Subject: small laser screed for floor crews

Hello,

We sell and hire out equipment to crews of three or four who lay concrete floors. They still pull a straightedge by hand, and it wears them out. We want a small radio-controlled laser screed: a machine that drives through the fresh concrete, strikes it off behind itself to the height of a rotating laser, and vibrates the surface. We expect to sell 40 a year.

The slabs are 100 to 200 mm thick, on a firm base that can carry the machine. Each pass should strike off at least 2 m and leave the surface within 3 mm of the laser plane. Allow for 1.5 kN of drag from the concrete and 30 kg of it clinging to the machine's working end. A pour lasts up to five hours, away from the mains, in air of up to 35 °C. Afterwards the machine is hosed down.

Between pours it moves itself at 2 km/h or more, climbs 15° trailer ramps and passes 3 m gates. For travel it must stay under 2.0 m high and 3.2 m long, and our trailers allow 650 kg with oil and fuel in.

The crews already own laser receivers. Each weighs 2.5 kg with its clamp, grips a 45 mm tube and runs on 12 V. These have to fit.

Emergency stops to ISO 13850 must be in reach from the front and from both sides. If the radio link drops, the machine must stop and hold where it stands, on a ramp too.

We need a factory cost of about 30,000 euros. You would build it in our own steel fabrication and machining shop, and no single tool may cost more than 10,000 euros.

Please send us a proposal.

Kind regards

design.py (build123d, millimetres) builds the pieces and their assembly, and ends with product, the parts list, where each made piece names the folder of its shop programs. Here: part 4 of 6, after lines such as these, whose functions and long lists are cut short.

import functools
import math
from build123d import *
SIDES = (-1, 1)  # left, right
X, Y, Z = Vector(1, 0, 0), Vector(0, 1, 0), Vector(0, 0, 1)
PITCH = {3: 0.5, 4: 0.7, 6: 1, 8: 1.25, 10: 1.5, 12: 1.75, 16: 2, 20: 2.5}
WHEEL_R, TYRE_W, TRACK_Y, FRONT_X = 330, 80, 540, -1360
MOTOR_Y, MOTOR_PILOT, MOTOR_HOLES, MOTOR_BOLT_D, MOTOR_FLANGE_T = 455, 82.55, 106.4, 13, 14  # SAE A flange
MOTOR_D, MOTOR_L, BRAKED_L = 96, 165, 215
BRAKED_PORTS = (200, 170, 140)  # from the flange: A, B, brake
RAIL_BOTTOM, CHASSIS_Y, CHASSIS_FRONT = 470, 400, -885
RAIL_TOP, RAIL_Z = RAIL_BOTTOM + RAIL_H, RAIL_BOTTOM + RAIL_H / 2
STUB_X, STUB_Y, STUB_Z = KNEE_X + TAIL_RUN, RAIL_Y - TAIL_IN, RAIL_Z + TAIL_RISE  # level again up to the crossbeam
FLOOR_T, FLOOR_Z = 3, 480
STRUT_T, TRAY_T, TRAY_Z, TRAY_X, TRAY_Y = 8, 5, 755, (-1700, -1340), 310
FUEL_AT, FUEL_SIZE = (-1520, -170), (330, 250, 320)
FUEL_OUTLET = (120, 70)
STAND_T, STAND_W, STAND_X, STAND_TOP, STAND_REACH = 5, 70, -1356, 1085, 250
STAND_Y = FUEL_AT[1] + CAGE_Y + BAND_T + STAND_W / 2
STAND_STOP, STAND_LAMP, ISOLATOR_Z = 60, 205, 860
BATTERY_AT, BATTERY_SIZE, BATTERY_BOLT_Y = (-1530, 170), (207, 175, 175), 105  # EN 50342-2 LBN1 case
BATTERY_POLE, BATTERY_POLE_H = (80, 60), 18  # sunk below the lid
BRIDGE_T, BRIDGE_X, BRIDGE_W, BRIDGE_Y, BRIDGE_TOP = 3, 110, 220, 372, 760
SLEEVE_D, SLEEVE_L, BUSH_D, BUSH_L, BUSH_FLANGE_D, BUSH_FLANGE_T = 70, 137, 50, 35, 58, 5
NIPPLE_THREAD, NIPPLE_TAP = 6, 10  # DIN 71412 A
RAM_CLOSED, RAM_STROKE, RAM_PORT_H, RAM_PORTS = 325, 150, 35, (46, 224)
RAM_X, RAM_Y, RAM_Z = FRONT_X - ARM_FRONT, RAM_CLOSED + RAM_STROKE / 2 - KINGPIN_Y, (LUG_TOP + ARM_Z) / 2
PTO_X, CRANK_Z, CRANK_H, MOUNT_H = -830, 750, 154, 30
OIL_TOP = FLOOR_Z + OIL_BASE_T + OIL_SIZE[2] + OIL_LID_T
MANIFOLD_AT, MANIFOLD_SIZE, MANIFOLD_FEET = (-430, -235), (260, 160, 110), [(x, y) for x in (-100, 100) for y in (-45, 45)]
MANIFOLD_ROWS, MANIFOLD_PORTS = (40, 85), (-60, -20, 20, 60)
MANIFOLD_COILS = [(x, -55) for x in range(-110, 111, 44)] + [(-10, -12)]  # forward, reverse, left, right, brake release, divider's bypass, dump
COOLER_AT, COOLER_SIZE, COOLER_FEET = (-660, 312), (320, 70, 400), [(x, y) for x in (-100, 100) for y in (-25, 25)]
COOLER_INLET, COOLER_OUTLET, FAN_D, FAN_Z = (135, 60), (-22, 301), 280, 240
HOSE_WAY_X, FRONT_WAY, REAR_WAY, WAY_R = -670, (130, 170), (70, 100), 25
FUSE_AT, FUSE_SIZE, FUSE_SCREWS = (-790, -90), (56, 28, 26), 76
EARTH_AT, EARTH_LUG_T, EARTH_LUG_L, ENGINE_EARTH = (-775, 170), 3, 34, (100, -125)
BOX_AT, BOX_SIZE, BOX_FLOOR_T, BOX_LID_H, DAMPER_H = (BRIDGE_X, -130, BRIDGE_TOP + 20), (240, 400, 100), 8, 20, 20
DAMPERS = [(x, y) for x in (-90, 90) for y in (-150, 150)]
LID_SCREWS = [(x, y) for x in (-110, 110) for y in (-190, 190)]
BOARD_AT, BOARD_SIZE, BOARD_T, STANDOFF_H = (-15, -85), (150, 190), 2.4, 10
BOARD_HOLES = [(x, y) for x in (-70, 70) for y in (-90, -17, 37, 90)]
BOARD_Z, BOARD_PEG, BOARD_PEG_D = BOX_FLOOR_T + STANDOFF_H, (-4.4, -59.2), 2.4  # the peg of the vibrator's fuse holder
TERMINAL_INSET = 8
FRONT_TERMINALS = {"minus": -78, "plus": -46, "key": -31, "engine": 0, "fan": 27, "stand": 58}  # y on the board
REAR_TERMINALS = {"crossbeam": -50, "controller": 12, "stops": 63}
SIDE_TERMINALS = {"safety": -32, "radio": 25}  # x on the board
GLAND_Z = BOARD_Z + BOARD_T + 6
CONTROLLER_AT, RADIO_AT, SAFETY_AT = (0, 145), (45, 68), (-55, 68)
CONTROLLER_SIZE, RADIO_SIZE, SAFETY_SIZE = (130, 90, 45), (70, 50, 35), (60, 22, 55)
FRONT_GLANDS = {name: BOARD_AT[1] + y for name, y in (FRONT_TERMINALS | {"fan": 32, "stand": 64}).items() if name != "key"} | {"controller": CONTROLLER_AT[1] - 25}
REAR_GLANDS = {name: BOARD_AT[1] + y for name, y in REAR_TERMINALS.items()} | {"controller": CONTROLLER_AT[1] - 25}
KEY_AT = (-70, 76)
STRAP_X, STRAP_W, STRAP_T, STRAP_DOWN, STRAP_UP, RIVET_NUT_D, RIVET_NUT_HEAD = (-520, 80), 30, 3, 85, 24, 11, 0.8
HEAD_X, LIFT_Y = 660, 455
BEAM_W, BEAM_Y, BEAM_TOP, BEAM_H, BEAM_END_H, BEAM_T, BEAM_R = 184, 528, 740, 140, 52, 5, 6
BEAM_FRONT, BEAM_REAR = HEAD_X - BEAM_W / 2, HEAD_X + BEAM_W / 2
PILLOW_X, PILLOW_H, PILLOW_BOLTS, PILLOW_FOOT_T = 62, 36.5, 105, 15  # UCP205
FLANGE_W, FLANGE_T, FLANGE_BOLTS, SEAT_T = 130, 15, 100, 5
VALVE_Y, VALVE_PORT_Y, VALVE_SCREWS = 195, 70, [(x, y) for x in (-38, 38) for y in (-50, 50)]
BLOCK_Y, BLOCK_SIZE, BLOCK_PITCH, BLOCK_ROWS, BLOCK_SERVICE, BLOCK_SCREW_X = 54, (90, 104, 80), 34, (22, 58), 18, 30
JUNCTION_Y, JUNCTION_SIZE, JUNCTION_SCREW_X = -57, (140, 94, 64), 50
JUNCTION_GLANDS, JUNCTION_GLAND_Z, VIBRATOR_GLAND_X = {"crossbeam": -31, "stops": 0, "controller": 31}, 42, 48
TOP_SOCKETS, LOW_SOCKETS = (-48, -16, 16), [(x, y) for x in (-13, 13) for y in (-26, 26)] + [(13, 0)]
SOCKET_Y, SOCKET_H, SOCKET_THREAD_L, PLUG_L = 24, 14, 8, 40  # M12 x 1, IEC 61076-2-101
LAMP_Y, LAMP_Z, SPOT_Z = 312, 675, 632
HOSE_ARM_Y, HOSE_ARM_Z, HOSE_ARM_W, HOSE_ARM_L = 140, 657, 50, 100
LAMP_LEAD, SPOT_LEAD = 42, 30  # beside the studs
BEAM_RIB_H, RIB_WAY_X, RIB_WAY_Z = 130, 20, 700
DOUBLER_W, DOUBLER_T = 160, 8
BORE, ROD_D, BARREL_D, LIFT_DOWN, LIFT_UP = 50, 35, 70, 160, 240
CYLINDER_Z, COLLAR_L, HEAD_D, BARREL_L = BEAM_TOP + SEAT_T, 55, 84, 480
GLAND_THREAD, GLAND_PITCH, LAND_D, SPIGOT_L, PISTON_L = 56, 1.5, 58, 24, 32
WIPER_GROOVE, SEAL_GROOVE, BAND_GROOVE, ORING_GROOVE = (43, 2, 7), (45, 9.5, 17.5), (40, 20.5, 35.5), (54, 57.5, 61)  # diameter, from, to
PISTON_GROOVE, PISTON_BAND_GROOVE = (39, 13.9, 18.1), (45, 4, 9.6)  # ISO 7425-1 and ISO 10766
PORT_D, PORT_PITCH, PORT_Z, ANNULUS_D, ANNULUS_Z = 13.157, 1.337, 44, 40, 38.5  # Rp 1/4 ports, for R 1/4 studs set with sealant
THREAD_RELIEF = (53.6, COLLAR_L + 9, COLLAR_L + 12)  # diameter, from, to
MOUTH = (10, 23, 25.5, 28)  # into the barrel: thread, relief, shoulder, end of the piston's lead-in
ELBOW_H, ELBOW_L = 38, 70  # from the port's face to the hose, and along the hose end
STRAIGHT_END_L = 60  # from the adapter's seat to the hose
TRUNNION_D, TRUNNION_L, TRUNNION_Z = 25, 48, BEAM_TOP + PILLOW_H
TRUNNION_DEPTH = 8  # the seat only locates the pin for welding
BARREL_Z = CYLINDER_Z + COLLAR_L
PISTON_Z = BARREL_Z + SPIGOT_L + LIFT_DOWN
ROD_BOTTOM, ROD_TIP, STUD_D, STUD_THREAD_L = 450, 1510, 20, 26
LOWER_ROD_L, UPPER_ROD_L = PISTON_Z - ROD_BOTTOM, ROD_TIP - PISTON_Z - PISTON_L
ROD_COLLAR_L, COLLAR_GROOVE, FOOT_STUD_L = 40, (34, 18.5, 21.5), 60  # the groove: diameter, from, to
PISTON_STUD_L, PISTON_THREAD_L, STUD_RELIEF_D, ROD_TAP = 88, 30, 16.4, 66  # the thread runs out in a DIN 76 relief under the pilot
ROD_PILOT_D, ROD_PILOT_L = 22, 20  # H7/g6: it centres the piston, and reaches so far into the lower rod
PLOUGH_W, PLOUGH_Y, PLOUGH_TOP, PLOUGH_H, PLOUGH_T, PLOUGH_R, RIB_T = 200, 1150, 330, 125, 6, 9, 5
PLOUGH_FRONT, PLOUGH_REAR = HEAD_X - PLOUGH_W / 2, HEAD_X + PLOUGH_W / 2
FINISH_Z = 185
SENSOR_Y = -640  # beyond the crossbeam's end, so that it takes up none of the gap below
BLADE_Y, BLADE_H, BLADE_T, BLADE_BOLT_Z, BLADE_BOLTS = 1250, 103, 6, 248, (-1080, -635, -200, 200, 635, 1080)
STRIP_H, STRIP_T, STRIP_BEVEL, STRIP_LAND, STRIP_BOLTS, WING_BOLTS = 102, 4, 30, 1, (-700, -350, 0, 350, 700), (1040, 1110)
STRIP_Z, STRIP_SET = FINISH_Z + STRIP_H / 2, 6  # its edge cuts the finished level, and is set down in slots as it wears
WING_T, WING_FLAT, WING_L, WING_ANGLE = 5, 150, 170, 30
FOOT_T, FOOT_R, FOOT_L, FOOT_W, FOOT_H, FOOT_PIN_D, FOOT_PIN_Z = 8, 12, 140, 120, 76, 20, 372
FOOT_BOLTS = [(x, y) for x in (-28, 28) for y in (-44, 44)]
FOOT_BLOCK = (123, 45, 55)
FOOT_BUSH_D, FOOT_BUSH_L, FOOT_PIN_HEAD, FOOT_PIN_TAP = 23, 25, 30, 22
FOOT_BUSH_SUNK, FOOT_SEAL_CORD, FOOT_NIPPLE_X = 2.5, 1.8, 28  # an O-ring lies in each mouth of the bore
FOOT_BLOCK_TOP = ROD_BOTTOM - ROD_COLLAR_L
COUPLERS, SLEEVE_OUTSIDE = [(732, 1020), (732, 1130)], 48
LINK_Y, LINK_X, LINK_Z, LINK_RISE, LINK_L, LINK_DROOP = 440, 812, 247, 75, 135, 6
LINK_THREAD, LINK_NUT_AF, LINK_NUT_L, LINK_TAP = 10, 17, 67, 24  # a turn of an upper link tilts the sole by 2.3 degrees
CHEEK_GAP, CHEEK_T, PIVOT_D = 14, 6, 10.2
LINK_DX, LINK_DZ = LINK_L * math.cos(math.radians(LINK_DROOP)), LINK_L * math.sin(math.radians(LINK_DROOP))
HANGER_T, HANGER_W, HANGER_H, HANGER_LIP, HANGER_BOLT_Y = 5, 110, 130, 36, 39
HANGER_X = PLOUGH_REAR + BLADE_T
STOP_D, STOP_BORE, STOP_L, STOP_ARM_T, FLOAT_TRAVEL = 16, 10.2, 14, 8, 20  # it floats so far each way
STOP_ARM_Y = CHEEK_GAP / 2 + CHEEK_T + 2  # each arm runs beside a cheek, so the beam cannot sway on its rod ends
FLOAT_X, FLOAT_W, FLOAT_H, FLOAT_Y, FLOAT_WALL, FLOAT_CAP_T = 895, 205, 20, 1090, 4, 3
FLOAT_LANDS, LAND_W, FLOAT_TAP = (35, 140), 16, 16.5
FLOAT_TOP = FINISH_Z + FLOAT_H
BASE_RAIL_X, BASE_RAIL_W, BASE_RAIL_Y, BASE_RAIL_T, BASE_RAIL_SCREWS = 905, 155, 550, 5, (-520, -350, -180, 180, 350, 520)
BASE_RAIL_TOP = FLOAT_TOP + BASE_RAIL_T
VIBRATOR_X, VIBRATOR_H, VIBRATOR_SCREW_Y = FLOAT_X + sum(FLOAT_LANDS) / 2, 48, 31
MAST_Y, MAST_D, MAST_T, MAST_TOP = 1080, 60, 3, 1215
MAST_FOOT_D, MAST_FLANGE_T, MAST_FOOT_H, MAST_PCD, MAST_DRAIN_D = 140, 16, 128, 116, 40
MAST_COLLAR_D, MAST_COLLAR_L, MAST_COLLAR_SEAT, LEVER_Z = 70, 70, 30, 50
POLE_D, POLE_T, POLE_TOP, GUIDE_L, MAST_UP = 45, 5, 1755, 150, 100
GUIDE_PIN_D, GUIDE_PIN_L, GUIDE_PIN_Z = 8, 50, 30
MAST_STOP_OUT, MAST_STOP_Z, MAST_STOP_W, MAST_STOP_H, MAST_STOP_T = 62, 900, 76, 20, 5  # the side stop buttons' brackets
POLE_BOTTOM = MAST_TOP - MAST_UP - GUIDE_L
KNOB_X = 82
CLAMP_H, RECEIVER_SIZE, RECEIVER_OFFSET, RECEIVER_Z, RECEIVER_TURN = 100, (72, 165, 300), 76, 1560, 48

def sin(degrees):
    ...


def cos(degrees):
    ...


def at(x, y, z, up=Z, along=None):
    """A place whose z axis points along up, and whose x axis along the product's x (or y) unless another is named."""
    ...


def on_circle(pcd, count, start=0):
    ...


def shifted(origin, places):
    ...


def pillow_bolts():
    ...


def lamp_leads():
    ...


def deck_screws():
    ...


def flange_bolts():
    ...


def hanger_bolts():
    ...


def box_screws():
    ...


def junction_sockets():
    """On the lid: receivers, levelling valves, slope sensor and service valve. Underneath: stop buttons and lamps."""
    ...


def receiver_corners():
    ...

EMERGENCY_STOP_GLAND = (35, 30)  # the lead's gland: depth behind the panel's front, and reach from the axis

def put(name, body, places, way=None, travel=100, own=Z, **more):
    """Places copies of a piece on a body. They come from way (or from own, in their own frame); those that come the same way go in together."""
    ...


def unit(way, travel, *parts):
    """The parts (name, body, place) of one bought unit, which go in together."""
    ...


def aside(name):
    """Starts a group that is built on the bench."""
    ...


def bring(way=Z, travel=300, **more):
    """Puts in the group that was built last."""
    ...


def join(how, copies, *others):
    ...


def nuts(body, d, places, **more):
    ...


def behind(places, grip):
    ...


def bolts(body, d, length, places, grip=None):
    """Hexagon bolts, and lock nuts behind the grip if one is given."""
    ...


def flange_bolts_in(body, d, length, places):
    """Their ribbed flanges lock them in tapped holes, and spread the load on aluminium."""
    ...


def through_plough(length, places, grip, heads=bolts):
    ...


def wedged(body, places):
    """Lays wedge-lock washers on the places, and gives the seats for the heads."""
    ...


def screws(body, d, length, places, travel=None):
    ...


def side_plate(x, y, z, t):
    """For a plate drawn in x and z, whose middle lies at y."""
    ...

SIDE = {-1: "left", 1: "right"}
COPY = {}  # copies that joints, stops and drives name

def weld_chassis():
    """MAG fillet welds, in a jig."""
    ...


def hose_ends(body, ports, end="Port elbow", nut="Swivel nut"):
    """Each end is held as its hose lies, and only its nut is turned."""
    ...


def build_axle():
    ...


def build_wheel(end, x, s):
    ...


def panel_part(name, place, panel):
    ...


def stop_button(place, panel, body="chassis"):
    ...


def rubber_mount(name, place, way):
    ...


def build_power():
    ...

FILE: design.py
def build_controls():
    on, box = "chassis", Pos(*BOX_AT)
    for x, y in DAMPERS:
        rubber_mount("Box damper", box * Pos(x, y, -DAMPER_H), Z)
    nuts(on, 6, [box * at(x, y, -DAMPER_H - BRIDGE_T, -Z) for x, y in DAMPERS], path=[(0, 0, -20), (280, 0, 0), (0, 0, 300)])
    put("Control box", on, box, Z, 300)
    put("Screw seal", on, [box * Pos(x, y, BOX_FLOOR_T - 2) for x, y in DAMPERS], Z, 130)
    screws(on, 6, 12, [box * Pos(x, y, BOX_FLOOR_T - 1) for x, y in DAMPERS])
    put("Standoff", on, [box * Pos(x, y, BOX_FLOOR_T) for x, y in shifted(BOARD_AT, BOARD_HOLES)], Z, 130)
    put("Relay board", on, box * Pos(*BOARD_AT, BOARD_Z), Z, 130)
    screws(on, 3, 6, [box * Pos(x, y, BOARD_Z + BOARD_T) for x, y in shifted(BOARD_AT, BOARD_HOLES)])
    put("Controller", on, box * Pos(*CONTROLLER_AT, BOX_FLOOR_T), Z, 130)
    put("Radio receiver", on, box * Pos(*RADIO_AT, BOX_FLOOR_T), Z, 130)
    put("Safety relay", on, box * Pos(*SAFETY_AT, BOX_FLOOR_T), Z, 130)
    screws(on, 4, 10, [box * Pos(x, y, BOX_FLOOR_T + 4) for x, y in box_screws()])
    panel_part("Key switch", box * at(KEY_AT[0], -BOX_SIZE[1] / 2, KEY_AT[1], -Y), 3)
    put("Control box lid", on, box * Pos(0, 0, BOX_SIZE[2]), Z, 200)
    screws(on, 4, 30, [box * Pos(x, y, BOX_SIZE[2] + BOX_LID_H) for x, y in LID_SCREWS])


def build_crossbeam():
    on, top = "chassis", Pos(HEAD_X, 0, BEAM_TOP)
    ways = [at(HEAD_X + k * RIB_WAY_X, s * (STUB_Y - BEAM_T / 2), RIB_WAY_Z, Y * s) for s in SIDES for k in SIDES]
    put("Lead grommet", on, ways + [at(BEAM_REAR, y, z, -X) for y, z in lamp_leads()], in_place="opened")  # each is opened round its lead
    put("Hose grommet", on, at(BEAM_REAR, HOSE_ARM_Y, HOSE_ARM_Z, -X), travel=15)
    for s in SIDES:
        valve = top * Pos(0, s * VALVE_Y, 0)
        unit(Z, 100, ("Valve block", on, valve), ("Valve body", on, valve * Pos(0, 0, 28)),
             ("Valve gearcase", on, valve * Pos(0, 0, 108)), ("Valve motor", on, valve * Pos(0, 0, 155)))
        bolts(on, 8, 45, [valve * Pos(x, y, 28) for x, y in VALVE_SCREWS], 28 + BEAM_T)
        lamp = at(BEAM_REAR + 58, s * LAMP_Y, LAMP_Z, X)
        unit(X, 100, ("Work lamp", on, lamp), ("Work lamp lens", on, lamp))
        nuts(on, 8, [at(BEAM_REAR - BEAM_T, s * LAMP_Y, LAMP_Z, -X)])
    spot = at(BEAM_REAR + 55, 0, SPOT_Z + 50, X, -Y)  # stands on its stud, above the crossbeam's lower edge
    unit(X, 100, ("Spot lamp", on, spot), ("Spot lamp lens", on, spot))
    nuts(on, 8, [at(BEAM_REAR - BEAM_T, 0, SPOT_Z, -X)], path=[(-80, 0, 0), (0, 0, -200)])
    put("Supply block", on, top * Pos(0, BLOCK_Y, 0), Z, 250)
    junction = top * Pos(0, JUNCTION_Y, 0)
    put("Junction box", on, junction, Z, 250)
    flange_bolts_in(on, 8, 16, [top * at(x, y, -BEAM_T, -Z) for x, y in deck_screws()])
    put("M12 plug", on, [junction * socket * Pos(0, 0, SOCKET_H) for socket in junction_sockets()], travel=20)


def seal_gland(body, place):
    """Wiper, guide band, rod seal and O-ring are folded or stretched into their grooves."""
    put("Wiper", body, place, in_place="opened")
    put("Rod guide band", body, place * Pos(0, 0, BAND_GROOVE[1] + 0.1), in_place="opened")
    put("Rod seal", body, place * Pos(0, 0, SEAL_GROOVE[1] + 0.5), in_place="opened")
    put("Gland O-ring", body, place * Pos(0, 0, sum(ORING_GROOVE[1:]) / 2), in_place="opened")


def build_cylinder(s):
    on, rod = "left barrel" if s < 0 else "chassis", f"{SIDE[s]} rod"
    axis = Pos(HEAD_X, s * LIFT_Y, 0) * Rot(0, 0, 90 + 90 * s)  # the ports face the middle
    bottom, top = axis * Pos(0, 0, CYLINDER_Z), axis * Pos(0, 0, BARREL_Z + BARREL_L + COLLAR_L) * Rot(0, 180, 0)
    if s > 0:
        put("Cylinder seat", on, axis * Pos(0, 0, BEAM_TOP), Z)
    aside(f"{SIDE[s]} cylinder")
    head = put("Cylinder head", on, bottom, Z)
    if s < 0:
        pins = put("Trunnion pin", on, [axis * at(k * (HEAD_D / 2 - TRUNNION_DEPTH), 0, TRUNNION_Z, X * k) for k in SIDES], travel=30)
        join("weld", pins, head)  # a 5 mm TIG fillet all round, before the seals go in
    seal_gland(on, bottom)
    ports = [bottom * at(0, HEAD_D / 2 + 1, PORT_Z, Y, Z), top * at(0, BARREL_D / 2 + 1, PORT_Z, Y, Z)]
    put("Port adapter", on, ports[0], travel=20)
    put("Barrel", on, axis * Pos(0, 0, BARREL_Z), Z, 50)
    aside(rod)  # both studs are set with threadlocker
    put("Piston", rod, axis * Pos(0, 0, PISTON_Z), Z)
    put("Piston O-ring", rod, axis * Pos(0, 0, PISTON_Z + PISTON_L / 2), in_place="opened")
    put("Upper rod", rod, axis * Pos(0, 0, PISTON_Z + PISTON_L), Z)
    put("Piston seal", rod, axis * Pos(0, 0, PISTON_Z + PISTON_GROOVE[1] + 0.1), in_place="opened")
    put("Piston guide band", rod, [axis * at(0, 0, PISTON_Z + PISTON_L / 2, Z * k) * Pos(0, 0, PISTON_L / 2 - PISTON_BAND_GROOVE[2] + 0.1) for k in SIDES], in_place="opened")
    put("Lower rod", rod, axis * Pos(0, 0, ROD_BOTTOM), -Z)
    bring(Z, 950)
    aside(f"{SIDE[s]} gland")  # head and gland are set with threadlocker
    put("Gland", on, top, Z)
    seal_gland(on, top)
    bring(Z, 300)
    if s < 0:
        for k, pin in zip(SIDES, pins):
            block = axis * Pos(k * PILLOW_X, 0, BEAM_TOP) * Rot(0, 0, 90 * k)
            parts = unit(X * k, 60, ("Pillow block", "chassis", block), ("Pillow block outer ring", "chassis", block), ("Pillow block inner ring", on, block))
            join("press", parts[2], pin)  # a light press, and the ring's two grub screws
    bring(Z, 450)
    if s < 0:
        seats = [at(HEAD_X + x, y, BEAM_TOP + PILLOW_FOOT_T) for x, y in pillow_bolts()]
        put("Washer M10", "chassis", seats, travel=30)
        bolts("chassis", 10, 45, [p * Pos(0, 0, 2) for p in seats], 2 + PILLOW_FOOT_T + BEAM_T + DOUBLER_T)
    else:
        put("Flange spacer", on, [bottom * Pos(x, y, 0) for x, y in flange_bolts()], Z)
        put("Cylinder flange", on, axis * Pos(0, 0, BARREL_Z), Z, 750)
        bolts(on, 12, 110, [axis * Pos(x, y, BARREL_Z + FLANGE_T) for x, y in flange_bolts()], FLANGE_T + COLLAR_L + SEAT_T + BEAM_T + DOUBLER_T)
    put("Port adapter", on, ports[1], travel=20)
    hose_ends(on, ports)
    put("Rod collar", rod, axis * Pos(0, 0, FOOT_BLOCK_TOP), -Z, 80)
    aside(f"{SIDE[s]} foot")
    foot = Pos(HEAD_X, s * LIFT_Y, FOOT_PIN_Z)
    block, mouths = put("Foot block", rod, foot, Z), [foot * at(k * FOOT_BLOCK[0] / 2, 0, 0, X * k) for k in SIDES]
    join("press", put("Foot bush", rod, [mouth * Pos(0, 0, -FOOT_BUSH_SUNK - FOOT_BUSH_L) for mouth in mouths], travel=40), block)
    put("Foot seal", rod, [mouth * Pos(0, 0, -FOOT_BUSH_SUNK / 2) for mouth in mouths], in_place="opened")
    put("Grease nipple", rod, foot * Pos(FOOT_NIPPLE_X, 0, FOOT_BLOCK_TOP - FOOT_PIN_Z), travel=20)
    bring(-Z, 60)


def link_body(s, level):
    return f"{SIDE[s]} {('lower', 'upper')[level]} link"


def build_link(s, level):
    """The jam nuts lock it once the sole is set, level or nose up."""
    body, along = link_body(s, level), Vector(LINK_DX, 0, -LINK_DZ).normalized()
    middle = at(*(Vector(LINK_X, s * LINK_Y, LINK_Z + level * LINK_RISE) + along * LINK_L / 2), along, along.cross(-Y))
    aside(body)
    put("Link", body, middle, Z)
    for k, hand, holder in ((-1, "Link", "head"), (1, "Left-hand", "float")):
        end = middle * Rot(0, 90 - 90 * k, 0)
        aside(f"{body}'s {holder} end")
        unit(Z, 40, (f"{hand} rod end", body, end * Pos(0, 0, LINK_L / 2)), (f"{hand} rod end ball", holder, end * Pos(0, 0, LINK_L / 2)))
        put(f"{hand} jam nut", body, end * Pos(0, 0, LINK_NUT_L / 2), along * -k, 30)
        bring(along * k, 30)
    bring(-X, 120)


def build_head():
    on, top = "head", Pos(HEAD_X, 0, PLOUGH_TOP)
    aside("head")
    plough = put("Plough", on, top, Z)
    join("weld", put("Plough rib", on, [top * at(0, s * y + RIB_T / 2, -PLOUGH_T, -Y) for s in SIDES for y in (LINK_Y, PLOUGH_Y - RIB_T / 2)], -Z, 130), plough)  # TIG
    for s in SIDES:
        foot = top * Pos(0, s * LIFT_Y, 0)
        put("Foot bracket", on, foot, Z)
        through_plough(30, [foot * Pos(x, y, FOOT_T) for x, y in FOOT_BOLTS], FOOT_T + PLOUGH_T)
    put("Wear strip", on, at(PLOUGH_FRONT, 0, STRIP_Z, -X, -Y), -X)
    through_plough(30, [at(PLOUGH_FRONT - STRIP_T, y, STRIP_Z, -X) for y in STRIP_BOLTS], STRIP_T + PLOUGH_T, flange_bolts_in)
    put("Wing", on, [Pos(PLOUGH_FRONT - STRIP_T, s * (PLOUGH_Y + 15), STRIP_Z) * Rot(90 - 90 * s, 0, 0) for s in SIDES], -X)
    through_plough(30, [at(PLOUGH_FRONT - STRIP_T - WING_T, s * y, STRIP_Z, -X) for s in SIDES for y in WING_BOLTS], WING_T + STRIP_T + PLOUGH_T, flange_bolts_in)
    put("Blade", on, at(PLOUGH_REAR, 0, FINISH_Z, X), X)
    seats = [at(HANGER_X, y, BLADE_BOLT_Z, X) for y in BLADE_BOLTS]
    put("Washer M10", on, seats, travel=30)
    through_plough(30, [p * Pos(0, 0, 2) for p in seats], 2 + BLADE_T + PLOUGH_T)
    cheeks = [k * (CHEEK_GAP + CHEEK_T) / 2 for k in SIDES]
    for s in SIDES:
        aside(f"{SIDE[s]} hanger")
        hanger = put("Hanger", on, Pos(HANGER_X, s * LINK_Y, PLOUGH_TOP), Z)
        join("weld", put("Hanger cheek", on, [side_plate(LINK_X, s * LINK_Y + y, LINK_Z, CHEEK_T) for y in cheeks], X), hanger)  # round a setting sleeve, as the uprights are
        bring(X, 100)
    through_plough(30, [at(HANGER_X + HANGER_T, y, BLADE_BOLT_Z, X) for y in hanger_bolts()], HANGER_T + BLADE_T + PLOUGH_T)
    put("Slope sensor", on, top * Pos(0, SENSOR_Y, 0) * Rot(0, 0, 90), Z)
    bolts(on, 6, 20, [top * Pos(0, SENSOR_Y + s * 40, 4) for s in SIDES], 4 + PLOUGH_T)
    put("Parking coupler", on, [Pos(x, y, PLOUGH_TOP) for x, y in COUPLERS], Z)
    nuts(on, 8, [at(x, y, PLOUGH_TOP - PLOUGH_T, -Z) for x, y in COUPLERS])

    aside("vibrating beam")
    edge = Pos(FLOAT_X, 0, FLOAT_TOP)
    beam = put("Vibrating beam", "float", Pos(FLOAT_X, 0, FINISH_Z), Z)
    for s in SIDES:
        join("weld", put("Beam cap", "float", side_plate(FLOAT_X, s * (FLOAT_Y + FLOAT_CAP_T / 2), FINISH_Z, FLOAT_CAP_T), Y * s), beam)  # TIG, ground flush below
    aside("base rail")
    rail = put("Base rail", "float", edge, Z)
    join("weld", put("Upright", "float", [side_plate(LINK_X + LINK_DX, s * LINK_Y + y, LINK_Z - LINK_DZ, CHEEK_T) for s in SIDES for y in cheeks], Z), rail)
    COPY["stop arms"] = put("Stop arm", "float", [side_plate(LINK_X, s * (LINK_Y + STOP_ARM_Y + STOP_ARM_T / 2), LINK_Z, STOP_ARM_T) for s in SIDES], Z)
    join("weld", COPY["stop arms"], rail)
    bring(Z, 100)
    flange_bolts_in("float", 8, 16, [edge * Pos(x, y, BASE_RAIL_T) for x in FLOAT_LANDS for y in BASE_RAIL_SCREWS])
    vibrator = Pos(VIBRATOR_X, 0, BASE_RAIL_TOP)
    unit(Z, 100, ("Vibrator", "float", vibrator), ("Vibrator rotor", "vibrator", vibrator * at(0, 0, VIBRATOR_H, Y)),
         *[("Vibrator cover", "float", vibrator * at(0, 0, VIBRATOR_H, Y * s)) for s in SIDES])
    screws("float", 8, 30, wedged("float", [edge * Pos(x, s * VIBRATOR_SCREW_Y, BASE_RAIL_T + 10) for x in FLOAT_LANDS for s in SIDES]))
    grip = CHEEK_GAP + 2 * CHEEK_T
    for s in SIDES:
        for level in (0, 1):
            build_link(s, level)
        bolts("float", 10, 40, [at(LINK_X + LINK_DX, s * (LINK_Y + grip / 2), LINK_Z - LINK_DZ + level * LINK_RISE, Y * s) for level in (0, 1)], grip)
    bring(X, 300)
    for s in SIDES:
        pivots = [at(LINK_X, s * (LINK_Y + grip / 2), LINK_Z + level * LINK_RISE, Y * s) for level in (0, 1)]
        COPY[f"{SIDE[s]} stop sleeves"] = put("Stop sleeve", on, pivots, travel=50)
        bolts(on, 10, 55, [p * Pos(0, 0, STOP_L) for p in pivots], STOP_L + grip)
    bring(-Z, 150)
    for s in SIDES:
        pin = at(HEAD_X + FOOT_L / 2, s * LIFT_Y, FOOT_PIN_Z, -X)
        put("Foot pin", on, pin, X, 160)
        put("Pin washer", on, pin * Pos(0, 0, FOOT_L), travel=20)
        flange_bolts_in(on, 8, 16, [pin * Pos(0, 0, FOOT_L + 2)])


def receiver_frame(s):
    return Pos(HEAD_X, s * MAST_Y, 0) * Rot(0, 0, -s * RECEIVER_TURN)


def build_mast(s):
    on, pole, axis, turned = "head", f"{SIDE[s]} pole", Pos(HEAD_X, s * MAST_Y, 0), receiver_frame(s)
    foot, collar = axis * Pos(0, 0, PLOUGH_TOP), turned * Pos(0, 0, MAST_TOP - MAST_COLLAR_SEAT)
    socket = put("Mast foot", on, foot, Z)
    seats = [foot * Pos(x, y, MAST_FLANGE_T) for x, y in on_circle(MAST_PCD, 4, 45)]
    flange_bolts_in(on, 10, 35, behind(seats, MAST_FLANGE_T + PLOUGH_T))
    put("Washer M10", on, seats, travel=30)
    put("Dome nut", on, [p * Pos(0, 0, 2) for p in seats], travel=30)  # set with threadlocker
    mast = put("Mast", on, foot * Pos(0, 0, MAST_FLANGE_T), Z, 130)
    join("glue", mast, socket)  # epoxy
    join("glue", put("Stop bracket", on, axis * Pos(0, 0, MAST_STOP_Z - MAST_STOP_H) * Rot(0, 0, 90 - 90 * s), Z, 350), mast)
    stop_button(at(HEAD_X, s * (MAST_Y + MAST_STOP_OUT), MAST_STOP_Z, Z, -X), MAST_STOP_T, on)
    aside(pole)
    tube = put("Pole", pole, axis * Pos(0, 0, POLE_BOTTOM), Z)
    guide = put("Pole guide", pole, axis * Pos(0, 0, POLE_BOTTOM), -Z, 170)
    join("press", put("Spring pin", pole, axis * at(-GUIDE_PIN_L / 2, 0, POLE_BOTTOM + GUIDE_PIN_Z, X), X, 60), tube, guide)
    join("press", put("Pole plug", pole, axis * Pos(0, 0, POLE_TOP), Z, 20), tube)
    bring(Z, 300)
    join("glue", put("Mast collar", on, collar, Z, 600), mast)
    put("Clamping lever", f"{SIDE[s]} lever", collar * at(-POLE_D / 2, 0, LEVER_Z, -X, -Z), travel=30)
    case, clamp = turned * Pos(RECEIVER_OFFSET, 0, RECEIVER_Z), turned * Pos(0, 0, POLE_TOP - CLAMP_H)
    parts = unit(Z, 220, ("Receiver clamp", pole, clamp), ("Receiver knob", pole, clamp * at(-KNOB_X, 0, CLAMP_H / 2, -X)),
                 ("Receiver", pole, case), ("Receiver plug", pole, case * Pos(8, 0, 0)),
                 *[("Receiver window", pole, case * corner) for corner in receiver_corners()])
    join("clamp", parts[0], tube)


def fit_hood():
    """The hood drops onto two pegs just behind the rear axle and two wing screws ahead of it. These are only slackened to lift it off by its windows."""
    face, (front, rear) = CHASSIS_Y + RIVET_NUT_HEAD + STRAP_T, STRAP_X
    put("Hood peg", "chassis", [at(rear, s * (face - STRAP_T), RAIL_Z, Y * s) for s in SIDES], travel=20)  # set with threadlocker
    aside("hood")
    hood = put("Hood", "chassis", Location(), Z)
    for name, x in (("Hood strap", front), ("Hood fork", rear)):
        join("glue", put(name, "chassis", [Pos(x, s * face, RAIL_TOP) * Rot(0, 0, 90 - 90 * s) for s in SIDES], -Z, 40), hood)  # methacrylate
    bring(Z, 900)
    put("Wing screw", "chassis", [at(front, s * face, RAIL_Z, Y * s, Z) for s in SIDES], travel=20)


def build():
    weld_chassis()
    build_axle()
    build_power()
    build_controls()
    for end, x in (("front", FRONT_X), ("rear", 0)):
        for s in SIDES:
            build_wheel(end, x, s)
    build_crossbeam()
    for s in SIDES:
        build_cylinder(s)
    build_head()
    for s in SIDES:
        build_mast(s)
    fit_hood()


# ---------------------------------------------------------------- hoses and cables


def line(d, *points, finish="black rubber"):
    """A hose or cable through (place, direction) or (body, place, direction) points; the body is the chassis unless one is named."""
    return {"d": d, "finish": finish, "through": [[p[0] if len(p) > 2 else "chassis", tuple(p[-2]), tuple(Vector(p[-1]).normalized())] for p in points]}


def manifold_port(end, k, row):
    return (MANIFOLD_AT[0] + end * (MANIFOLD_SIZE[0] / 2 + 20), MANIFOLD_AT[1] + MANIFOLD_PORTS[k], FLOOR_Z + MANIFOLD_ROWS[row]), X * end


def in_box(x, y, z=GLAND_Z):
    return Vector(BOX_AT) + (x, y, z)


def wheel_hose(k, s, z):
    """To a front motor. It is tied last under the front member, and hangs from there in a free bow about 1 m long; full lock with full rock needs 0.88 m."""
    y, knuckle, lane = MANIFOLD_AT[1] + MANIFOLD_PORTS[k], f"{SIDE[s]} knuckle", 22 * (k % 2)
    if s > 0:
        bow = [((-860, -160 + lane, 400), (-1, 0.5, -0.1)), ("axle", (-1150, -105 + lane, 370 + lane), (-1, 0.05, -0.1)),
               ("axle", (-1420, -70 + lane, 350 + lane), (-1, 0.6, -0.15)), ("axle", (-1480, 45, 338 + lane), (0.15, 1, -0.1))]
    else:
        bow = [((-860, -60 + lane, 445 - lane), (-0.7, 1, 0)), ("axle", (-1120, 150 + lane, 420 - lane), (-1, 0.25, 0)),
               ("axle", (-1370, 130 + lane, 425 - lane), (-1, -0.7, 0)), ("axle", (-1430, -50, 432 - lane), (0.2, -1, -0.2))]
    return line(14, manifold_port(-1, k, 0), ((HOSE_WAY_X, y, FLOOR_Z - 2), (-1, 0, -0.9)), *bow, (knuckle, (FRONT_X, s * (MOTOR_Y - MOTOR_L - 20), z), Y * s))


def steering_hose(k):
    """Its slack hangs in a loop that is tied under the nose rail, clear of the tyre. From its last tie at the strut, a bow ahead of the axle takes rock and lock."""
    port, tip, x, side = RAM_Y - RAM_PORTS[k], RAM_X - RAM_PORT_H - 1 - STRAIGHT_END_L, -1020 - 60 * k, -217 - 15 * k
    r, lean, high, across = 85, 20, 675, 155
    slack = [((x + 2 * r, side, 605), -X), ((x + r, side, 605 - r), -Z), ((x + r, side + 12, 430), (0, sin(lean), -cos(lean))),
             ((x, side + 12 + r * sin(lean), 430 - r * cos(lean)), -X), ((x - r, side + 12, 430), (0, -sin(lean), cos(lean))),
             ((x - r, side, 520), Z), ((x - r, side, high - r), Z), ((x - 2 * r, side, high), -X), ((-1300 - 30 * k, side, high), -X)]
    bow = [((-1430 - 20 * k, (-60, -160)[k], high), (-1, (2.2, 1.2)[k], 0)), ("axle", (tip, port + across, high), -X),
           ("axle", (tip - r, port + across / 2, (high + RAM_Z) / 2), (0, -across, RAM_Z - high))]
    return line(11, manifold_port(-1, 1 - k, 1), *slack, *bow, ("steering barrel", (tip, port, RAM_Z), X))


def hoses():
    top, oil, deck, block = FLOOR_Z + MANIFOLD_SIZE[2] + 20, OIL_TOP + 32, BEAM_TOP, HEAD_X - BLOCK_SIZE[0] / 2 - 20
    cooler = Vector(*COOLER_AT, FLOOR_Z)
    inlet, outlet = cooler + (COOLER_INLET[0], -COOLER_SIZE[1] / 2 - 20, COOLER_INLET[1]), cooler + (COOLER_SIZE[0] / 2 + 20, *COOLER_OUTLET)
    runs = [
        line(32, ((-385, 90, oil), -X), ((-472, 126, 772), (-1, 1, -0.1)), ((-560, 162, 762), (-1, 0, -0.1)), ((-660, 62, CRANK_Z), -Y)),  # suction
        line(18, ((-660, -62, CRANK_Z), -Y), ((-610, -170, 740), (1, -0.8, -0.4)), ((-530, -200, top), -Z)),  # drive pump
        line(14, ((-580, -56, CRANK_Z), -Y), ((-530, -160, 735), (0.7, -0.8, -0.6)), ((-485, -200, top), -Z)),  # steering and levelling pump
        line(18, ((-440, -200, top), Z), ((-445, -125, 685), (-0.1, 1, 0)), ((-480, 60, 610), (-0.25, 1, -0.6)), (inlet, Y)),  # return to the cooler
        line(18, (outlet, X), ((-385, 260, outlet.Z), X)),  # cooler to filter
        line(9, ((*shifted(FUEL_AT, [FUEL_OUTLET])[0], TRAY_Z + FUEL_SIZE[2] + 20), Z), ((-1355, -92, 1130), (1, 0.2, 0)),
             ((-1230, -40, 1040), (1, 0.4, -0.8)), ((-1059, 0, 1000), X)),  # fuel
    ]
    runs += [wheel_hose(k, s, WHEEL_R + dz) for k, (s, dz) in enumerate(((1, -22), (1, 22), (-1, 22), (-1, -22)))]
    runs += [steering_hose(k) for k in (0, 1)]
    for k, (row, column) in enumerate(((0, 1), (0, 0), (1, 0))):  # left rear motor and its brake
        y = BRAKED_PORTS[k] - MOTOR_Y
        runs.append(line((14, 14, 10)[k], manifold_port(1, column, row), ((-75, y, FLOOR_Z + MANIFOLD_ROWS[row]), X), ((0, y, 450), -Z), ((0, y, WHEEL_R + 68), -Z)))
    for k, (row, column) in enumerate(((0, 3), (0, 2), (1, 3))):  # right rear motor and its brake
        y, z = MOTOR_Y - BRAKED_PORTS[k], 520 + 20 * k
        runs.append(line((14, 14, 10)[k], manifold_port(1, column, row), ((-110, MANIFOLD_AT[1] + MANIFOLD_PORTS[column], z), X),
                         ((0, -80, z), Y), ((0, y - 55, z), Y), ((0, y, z - 55), -Z), ((0, y, WHEEL_R + 68), -Z)))
    for k, row in enumerate(BLOCK_ROWS):  # feed and return of the crossbeam
        x, z = 505 - 25 * k, 645 + 25 * k
        runs.append(line(12, manifold_port(1, 1 + k, 1), ((0, -200 + 35 * k, 610 + 15 * k), (1, 0.4, 0.1)), ((x - 110, BLOCK_Y, z), X), ((x - 55, BLOCK_Y, z), X),
                         ((x, BLOCK_Y, z + 58), Z), ((x + 58, BLOCK_Y, deck + row), X), ((block, BLOCK_Y, deck + row), X)))
    for s in SIDES:  # supply block to the valves
        for k, row in enumerate(BLOCK_ROWS):
            start, end, r = BLOCK_Y + s * BLOCK_PITCH, s * (VALVE_Y + (-20, 20)[k]), (43, 62)[k]
            straight = [((block - r, end - s * r, deck + (14, 36)[k]), Y * s)] if s < 0 else []
            runs.append(line(11, ((block, start, deck + row), -X), ((block - r, start + s * r, deck + (18, 62 if s < 0 else 36)[k]), (0, s, -0.4 * k * (s > 0))),
                             *straight, ((HEAD_X - 70, end, deck + 14), X)))
    for s, body in ((-1, "left barrel"), (1, "chassis")):  # valves to the cylinders
        low = HEAD_X, s * (LIFT_Y - HEAD_D / 2 - ELBOW_H), CYLINDER_Z + PORT_Z + ELBOW_L
        high = HEAD_X, s * (LIFT_Y - BARREL_D / 2 - ELBOW_H), BARREL_Z + BARREL_L + COLLAR_L - PORT_Z - ELBOW_L
        a, b = [(HEAD_X, s * VALVE_Y + k * VALVE_PORT_Y, deck + 98) for k in (1, -1)]
        runs.append(line(12, (body, low, Z), ((HEAD_X + 15, (low[1] + a[1]) / 2, 995), Y * -s), (a, -Z)))
        runs.append(line(12, (body, high, -Z), ((540, -330, 1030), (0, 0.5, -1)) if s < 0 else ((HEAD_X, 225, 1030), (0, -1, -1.1)), (b, -Z)))  # the left one's bow lets its barrel swing
    sleeve = [("chassis", Vector(BEAM_REAR + HOSE_ARM_L + 8, HOSE_ARM_Y, HOSE_ARM_Z), X), ("chassis", Vector(920, 180, 608), Vector(0, 1, -0.95)),
              ("head", Vector(855, 410, 480), Vector(-0.3, 1, -0.6)),
              ("head", Vector(815, 680, 362), Vector(-0.15, 1, 0)), ("head", Vector(760, 945, 432), Vector(-0.2, 1, 0.35))]
    runs.append(line(SLEEVE_OUTSIDE, *sleeve, finish="dark grey rubber"))
    for k, (x, y) in enumerate(COUPLERS):  # two hoses in the sleeve, parked at the right mast for an attachment
        lift, port = Z * (-7, 7)[k], BLOCK_Y + (-1, 1)[k] * BLOCK_SERVICE
        z = HOSE_ARM_Z + lift.Z
        inside = [(body, place + lift, way) for body, place, way in sleeve]
        tail = [*[("head", (738, y - 75, 460), Y)] * k, ("head", (x, y, PLOUGH_TOP + 36), -Z)]
        runs.append(line(13, ((HEAD_X, port, deck - 20), -Z), ((HEAD_X + 16, (port + HOSE_ARM_Y) / 2, z + 8), (0.5, 1, -0.35)), ((BEAM_REAR - 12, HOSE_ARM_Y, z), X), *inside, *tail))
        runs.append(line(18, inside[-1], *tail, finish="dark grey rubber"))  # spiral guard
    return runs


def top_plug(k, s):
    """The end of a plug on the junction box's lid."""
    return HEAD_X + TOP_SOCKETS[k], JUNCTION_Y + s * SOCKET_Y, BEAM_TOP + JUNCTION_SIZE[2] + SOCKET_H + PLUG_L - SOCKET_THREAD_L


def low_plug(k):
    return HEAD_X + LOW_SOCKETS[k][0], JUNCTION_Y + LOW_SOCKETS[k][1], BEAM_TOP - SOCKET_H - PLUG_L + SOCKET_THREAD_L


def coiled_cable(s):
    pole, plug = f"{SIDE[s]} pole", (receiver_frame(s) * Pos(RECEIVER_OFFSET + 8, 0, RECEIVER_Z - 62)).position
    start, end, turns, r = Vector(678, s * 920, 1310), Vector(530, s * 470, 800), 26, 17
    frame, pitch = Plane(start, z_dir=end - start), (end - start).length / turns
    coil = [(frame.from_local_coords((r * cos(a), r * sin(a), pitch * a / 360)),
             frame.y_dir * cos(a) - frame.x_dir * sin(a) + frame.z_dir * (pitch / 2 / math.pi / r)) for a in range(0, 360 * turns + 1, 60)]
    return line(5, (pole, plug, -Z), (start - frame.z_dir * 70 - frame.y_dir * 15, frame.z_dir), *coil, (end + frame.z_dir * 70 + frame.y_dir * 15, frame.z_dir), ((500, s * 300, 790), (0, -s, 0.4)),
                ((570, JUNCTION_Y + s * 55, 885), (1, -s, 0.2)), (top_plug(0, s), -Z))

def power_wires():
    """Battery, starter, main fuse and earth."""
    post, pole = BATTERY_AT[0] + BATTERY_POLE[0], TRAY_Z + BATTERY_SIZE[2]
    switch, fuse = STAND_X - STAND_T - 30, FLOOR_Z + FUSE_SIZE[2]
    return [
        line(10, ((post, BATTERY_AT[1] - BATTERY_POLE[1], pole), Z), ((post, 65, pole + 45), -Y), ((post - 5, 15, 910), -Z), ((switch, STAND_Y + 5, ISOLATOR_Z), X), finish="red rubber"),
        line(10, ((switch, STAND_Y - 5, ISOLATOR_Z), -X), ((-1440, 12, 828), (0, 0.8, -1)), ((-1380, 50, 790), X), ((-1280, -60, 790), -Y),
             ((-1160, -250, 780), (1, -0.4, -0.5)), ((-1105, -262, 705), (0.7, 0.3, -0.6)), ((-1070, -210, 680), Y), finish="red rubber"),
        line(10, ((post, BATTERY_AT[1] + BATTERY_POLE[1], pole), Z), ((-1390, 235, pole + 50), X), ((-1130, 235, 770), (0.6, 0, -1)), ((-1070, 144, 690), -Y)),
        line(10, ((PTO_X + 14, ENGINE_EARTH[0], CRANK_Z + ENGINE_EARTH[1]), X), ((-760, 70, 575), (0.3, -0.6, -1)), ((-768, 70, 505), (-0.2, 0.7, -1)),
             ((EARTH_AT[0], EARTH_AT[1] - EARTH_LUG_L, FLOOR_Z + 5.5), Y)),  # the earth strap, with a bow for the engine's shake
        line(8, ((-941, -160, 680), X), ((-840, -160, 670), (1, 0.1, -0.4)), ((FUSE_AT[0], FUSE_AT[1] - 15, fuse), -Z), finish="red rubber"),
        line(8, *forward("plus"), ((-600, -255, 810), -X), ((-745, -150, 660), (-0.6, 0.6, -1)), ((FUSE_AT[0], FUSE_AT[1] + 15, fuse), -Z), finish="red rubber"),
        line(8, *forward("minus"), ((-600, -285, 795), -X), ((-820, -215, 660), (-1, 0.4, -0.7)), ((-860, -144, 630), Y)),
    ]


def forward(name):
    """From a terminal of the board, or from the controller, out through its gland in the control box's front."""
    y, board = FRONT_GLANDS[name], name != "controller"
    start = in_box(BOARD_AT[0] - BOARD_SIZE[0] / 2 + TERMINAL_INSET, BOARD_AT[1] + FRONT_TERMINALS[name]) if board else in_box(-CONTROLLER_SIZE[0] / 2, y)
    return (start, -X), (in_box(-BOX_SIZE[0] / 2 + 3, y), -X), (in_box(-BOX_SIZE[0] / 2 - 25, y), -X)


def trunk(d, name):
    """From the control box, under the hood's rear edge, to its gland in the junction box."""
    y, end, z = REAR_GLANDS[name], JUNCTION_Y + JUNCTION_GLANDS[name], BEAM_TOP + JUNCTION_GLAND_Z
    start = CONTROLLER_SIZE[0] / 2 if name == "controller" else BOARD_AT[0] + BOARD_SIZE[0] / 2 - TERMINAL_INSET
    return line(d, (in_box(start, y), X), (in_box(BOX_SIZE[0] / 2 + 25, y), X), ((335, (BOX_AT[1] + y + end) / 2, 735), (0.3, (end - BOX_AT[1] - y) / 200, -1)),
                ((430, end, 662), X), ((495, end, 722), Z), ((555, end, z), X), ((HEAD_X - JUNCTION_SIZE[0] / 2 - 20, end, z), X))


def chassis_wires():
    """From the control box to the stand, the engine, the fan and the manifold, and within the box. Leads that branch off share a sheath up to the fork."""
    coils = [((*coil, FLOOR_Z + MANIFOLD_SIZE[2] + 62), -Z) for coil in shifted(MANIFOLD_AT, MANIFOLD_COILS)]
    front, rear, side = (BOARD_AT[k] + s * (BOARD_SIZE[k] / 2 - TERMINAL_INSET) for k, s in ((0, -1), (0, 1), (1, 1)))
    stand = [*forward("stand"), ((-600, -190, 860), (-1, -0.2, 0)), ((-1150, -265, 835), -X), ((-1275, -100, 890), (-0.3, 1, 0.4)), ((-1340, 55, 960), (-1, 0.3, 0.6))]
    manifold = [*forward("controller"), ((-150, -90, 775), (-1, -1.2, -0.3)), ((-235, -240, 745), (-1, -0.9, -0.3))]
    safety, radio = (BOARD_AT[0] + SIDE_TERMINALS[name] for name in ("safety", "radio"))
    depth, reach = EMERGENCY_STOP_GLAND
    return [
        line(9, *stand, ((-1406, 72, 1018), (-0.5, -0.3, 1)), ((STAND_X - STAND_STOP, STAND_Y + reach, STAND_TOP - depth), -Y)),
        line(5, *stand, ((-1480, 60, 1075), (-0.6, -0.2, 1)), ((-1543, STAND_Y, STAND_TOP + 15), -X)),
        line(9, *forward("engine"), ((-420, -215, 830), -X), ((-720, -160, 810), (-1, 0.2, -0.1)), ((-842, -140, 790), -X)),
        line(7, *forward("fan"), ((-300, -180, 790), (-1, 0.3, -0.1)), ((-500, -20, 700), (-0.4, 1, -0.4)), ((-625, 140, 670), (-0.6, 1, 0.2)),
             ((COOLER_AT[0], COOLER_AT[1] - COOLER_SIZE[1] / 2 - 60, FLOOR_Z + FAN_Z - 25), Y)),
        *[line(4.5, *manifold, ((place[0] + 35, place[1] + 4, place[2] + 45), (-1, -0.2, -0.4)), (place, way)) for place, way in coils],
        line(5, (in_box(safety, side), Y), (in_box(safety, SAFETY_AT[1] - SAFETY_SIZE[1] / 2), Y)),
        line(5, (in_box(radio, side), Y), (in_box(radio + 15, RADIO_AT[1] - RADIO_SIZE[1] / 2), Y)),
        line(5, (in_box(rear, BOARD_AT[1] + REAR_TERMINALS["controller"]), X), (in_box(95, -40, 52), Y), (in_box(100, 135, 45), Y), (in_box(CONTROLLER_SIZE[0] / 2, 172, 40), -X)),
        line(4, (in_box(front, BOARD_AT[1] + FRONT_TERMINALS["key"]), -X), (in_box(-106, -112, 50), Z), (in_box(-82, -125, 76), (1, -1, 0)), (in_box(KEY_AT[0], 33 - BOX_SIZE[1] / 2, KEY_AT[1]), -Y)),
        line(4, (in_box(*RADIO_AT, BOX_FLOOR_T + RADIO_SIZE[2]), Z), (in_box(RADIO_AT[0], 96, 76), Y), (in_box(RADIO_AT[0], 122, BOX_FLOOR_T + CONTROLLER_SIZE[2]), -Z)),
        trunk(12, "crossbeam"), trunk(7, "stops"), trunk(8, "controller"),
    ]


def crossbeam_wires():
    """From the junction box."""
    def through_rib(s, way):
        return [((HEAD_X + way * RIB_WAY_X, s * (STUB_Y + k * 10), RIB_WAY_Z), Y * s) for k in SIDES]

    depth, reach = EMERGENCY_STOP_GLAND
    runs = [
        *[line(5, (top_plug(2, 1), Z), ((HEAD_X + 8 + s * 12, 10, 900), (s * 0.3, 1, 0)), ((HEAD_X + s * 22, BLOCK_Y, BEAM_TOP + BLOCK_SIZE[2] + 42), -Z)) for s in SIDES],
        line(12, ((HEAD_X + VIBRATOR_GLAND_X, JUNCTION_Y, BEAM_TOP + JUNCTION_SIZE[2] + 20), Z), ((755, JUNCTION_Y - 4, 870), (1, -0.15, 0)), ((930, -140, 670), (0.6, -0.5, -1)),
             ((1050, -245, 470), (0.25, -0.25, -1)), ("float", (VIBRATOR_X + 50, -205, 340), (-0.5, 0.8, -0.7)),
             ("float", (VIBRATOR_X, -65, BASE_RAIL_TOP + VIBRATOR_H + 54), Y)),  # slack enough for the head's lower stop
        line(5, (top_plug(2, -1), Z), ((715, JUNCTION_Y - 28, 880), X), ((852, -58, 655), (0.3, 0, -1)),
             ((925, -100, 470), (0.2, -0.3, -1)), ("head", (928, -108, 330), (-0.2, 0, -1)),
             ("head", (862, -112, 275), (-1, -0.1, 0)), ("head", (792, -140, 318), (-0.6, -0.5, 0.9)),
             ("head", (757, -210, 342), (-0.1, -1, -0.05)), ("head", (757, -330, 339), -Y), ("head", (757, SENSOR_Y + 90, 339), -Y),
             ("head", (HEAD_X + 40, SENSOR_Y, PLOUGH_TOP + 28), -X)),
        line(5, (low_plug(4), -Z), ((695, -42, 648), (1, 0.4, -0.9)), ((BEAM_REAR - 8, -SPOT_LEAD, SPOT_Z), X),
             ((BEAM_REAR + 8, -SPOT_LEAD, SPOT_Z), X), ((790, 6 - SPOT_LEAD, SPOT_Z + 15), (0.3, 0.2, 1))),
    ]
    for k, s in enumerate(SIDES):
        lamp = s * (LAMP_Y + LAMP_LEAD)
        past = [[((x, 80, 685), Y)] * k for x in (625, 637)]  # the right pair keeps ahead of the service hoses
        runs += [
            coiled_cable(s),
            line(6, ((HEAD_X - 79, s * VALVE_Y, BEAM_TOP + 183), -X), ((552, s * (VALVE_Y - 32), 925), Y * -s),
                 ((612, JUNCTION_Y + s * 50, 915), (1, -0.7 * s, -0.2)), (top_plug(1, s), -Z)),
            line(5, (low_plug(k), -Z), ((642, JUNCTION_Y + s * 55, 668), Y * s), *past[0], *through_rib(s, -1), ((605, s * 375, 690), Y * s),
                 ((605, s * 540, 668), (0, s, -0.5)), ((520, s * 790, 600), Y * s), ("head", (575, s * 1040, 640), (0, 0.5 * s, 1)),  # a free bow ahead of the plough follows the lifts
                 ("head", (HEAD_X - reach, s * (MAST_Y + MAST_STOP_OUT), MAST_STOP_Z - depth), X)),
            line(5, (low_plug(2 + k), -Z), ((668, JUNCTION_Y + s * 55, 668), (-0.4, s, 0)), *past[1], *through_rib(s, 1), ((695, lamp - s * 22, 688), (0.7, s, -0.3)),
                 ((BEAM_REAR - 8, lamp, LAMP_Z), X), ((BEAM_REAR + 14, lamp, LAMP_Z), X)),
        ]
    return runs


# ---------------------------------------------------------------- what each piece is

GREY, ORANGE, BLACK = "#a9aaa6 paint", "#e8491b paint", "#1e2024 paint"
S235, S355, C45, ALLOY, SHAFTING, IRON = "mild steel S235", "structural steel S355", "steel C45", "alloy steel 42CrMo4", "hardened shaft steel", "ductile iron"
SHEET_AL, BAR_AL = "aluminium 5052-H32", "aluminium 6061-T6"


def thread(male, d, start, end, pitch=None):
    return {"male": male, "d": d, "pitch": pitch or PITCH[d], "from": start, "to": end}


def tapped(d, places, z0, z1):
    return [thread(False, d, (x, y, z0), (x, y, z1)) for x, y in places]


def made(name, material, finish, folder=None, threads=()):
    return {name: {"folder": folder or name.lower().replace(" ", "_"), "material": material, "finish": finish, **({"threads": list(threads)} if threads else {})}}


def bought(name, what, material, finish, grams, threads=(), **more):
    return {name: {"bought": what, "material": material, "finish": finish, "grams": grams, **({"threads": list(threads)} if threads else {}), **more}}


def made_pieces():
    def gland_threads(d):
        return [thread(True, GLAND_THREAD, (0, 0, THREAD_RELIEF[2]), (0, 0, COLLAR_L + SPIGOT_L), GLAND_PITCH),
                thread(False, PORT_D, (0, d / 2, PORT_Z), (0, ANNULUS_D / 2, PORT_Z), PORT_PITCH)]

    pieces = {}
    for material, finish, names in (
        (S355, GREY, "Left rail, Right rail, Tail arm, Left stub, Right stub, Front member, Rear member, Nose rail, Rock stop, Hose arm, Lamp stand"),
        (S235, GREY, "Floor, Nose plate, Bulkhead, Engine plate, Strut, Tray, Cage post, Battery corner, Long band, Short band, Bridge, Cooler cowl, Tail pan"),
        (S235, GREY, "Crossbeam, Beam end, Beam rib, Beam floor, Left doubler, Right doubler, Cylinder seat, Flange spacer"),
        (S355, ORANGE, "Axle flange, Axle web, Sleeve, Ram lug, Steering arm, Hub, Hub flange, Rod collar, Foot block"),
        (S235, ORANGE, "Cylinder flange, Foot bracket, Hanger, Hanger cheek, Upright, Stop arm, Base rail"),
        (S235, "zinc steel", "End cap, Pivot cap, Battery clamp, Stop sleeve"),
        (C45, "zinc steel", "Tie rod, Foot pin"),
        (ALLOY, "zinc steel", "Pivot pin"),
        (ALLOY, ORANGE, "Kingpin"),
        (IRON, "cast iron", "Piston"),
        (S355, "bright steel", "Trunnion pin"),
        ("stainless steel 304", "stainless steel", "Wear strip, Link"),
        (SHEET_AL, "#77776a paint", "Wheel disc, Rim, Wing"),
        (SHEET_AL, GREY, "Plough, Plough rib, Blade"),
        (SHEET_AL, "aluminium", "Oil tank half, Oil tank base, Oil tank lid, Hood strap, Hood fork, Beam cap"),
        ("aluminium 6063-T6", "aluminium", "Vibrating beam"),
        (BAR_AL, "aluminium", "Pole"),
        (BAR_AL, BLACK, "Mast foot, Mast, Mast collar, Stop bracket"),
        ("acetal (POM)", "white plastic", "Pole guide"),
        ("ABS", "#3f9a35 paint", "Hood"),
        ("FR4", "green", "Relay board"),
    ):
        for name in names.split(", "):
            pieces |= made(name, material, finish)
    for end, finish in (("Knuckle", ORANGE), ("Rear", GREY)):
        pieces |= made(f"{end} bracket", S235, finish, "motor_bracket") | made(f"{end} gusset", S235, finish, "gusset")
    pieces |= made("Barrel", S355, ORANGE, threads=[thread(False, GLAND_THREAD, (0, 0, z0), (0, 0, z1), GLAND_PITCH) for z0, z1 in (MOUTH[:2], [BARREL_L - z for z in MOUTH[:2]])])
    pieces |= made("Gland", IRON, ORANGE, threads=gland_threads(BARREL_D)) | made("Cylinder head", S355, ORANGE, threads=gland_threads(HEAD_D))
    pieces |= made("Lower rod", SHAFTING, "chrome", threads=[thread(True, STUD_D, (0, 0, -FOOT_STUD_L), (0, 0, STUD_THREAD_L - FOOT_STUD_L)),
            *tapped(STUD_D, [(0, 0)], LOWER_ROD_L - ROD_PILOT_L - 1, LOWER_ROD_L - ROD_TAP + 5)])
    pieces |= made("Upper rod", SHAFTING, "chrome", threads=[thread(True, STUD_D, (0, 0, -PISTON_STUD_L), (0, 0, PISTON_THREAD_L - PISTON_STUD_L))])
    top = FOOT_BLOCK_TOP - FOOT_PIN_Z
    pieces["Foot block"]["threads"] = tapped(STUD_D, [(0, 0)], top, FOOT_BUSH_D / 2) + tapped(NIPPLE_THREAD, [(FOOT_NIPPLE_X, 0)], top, top - NIPPLE_TAP)
    pieces["Sleeve"]["threads"] = [thread(False, NIPPLE_THREAD, (-SLEEVE_D / 2, 0, SLEEVE_L / 2), (-BUSH_D / 2, 0, SLEEVE_L / 2))]
    pieces["Link"]["threads"] = [thread(False, LINK_THREAD, (0, 0, s * LINK_NUT_L / 2), (0, 0, s * (LINK_NUT_L / 2 - LINK_TAP))) | {"hand": SIDE[-s]} for s in SIDES]
    return pieces
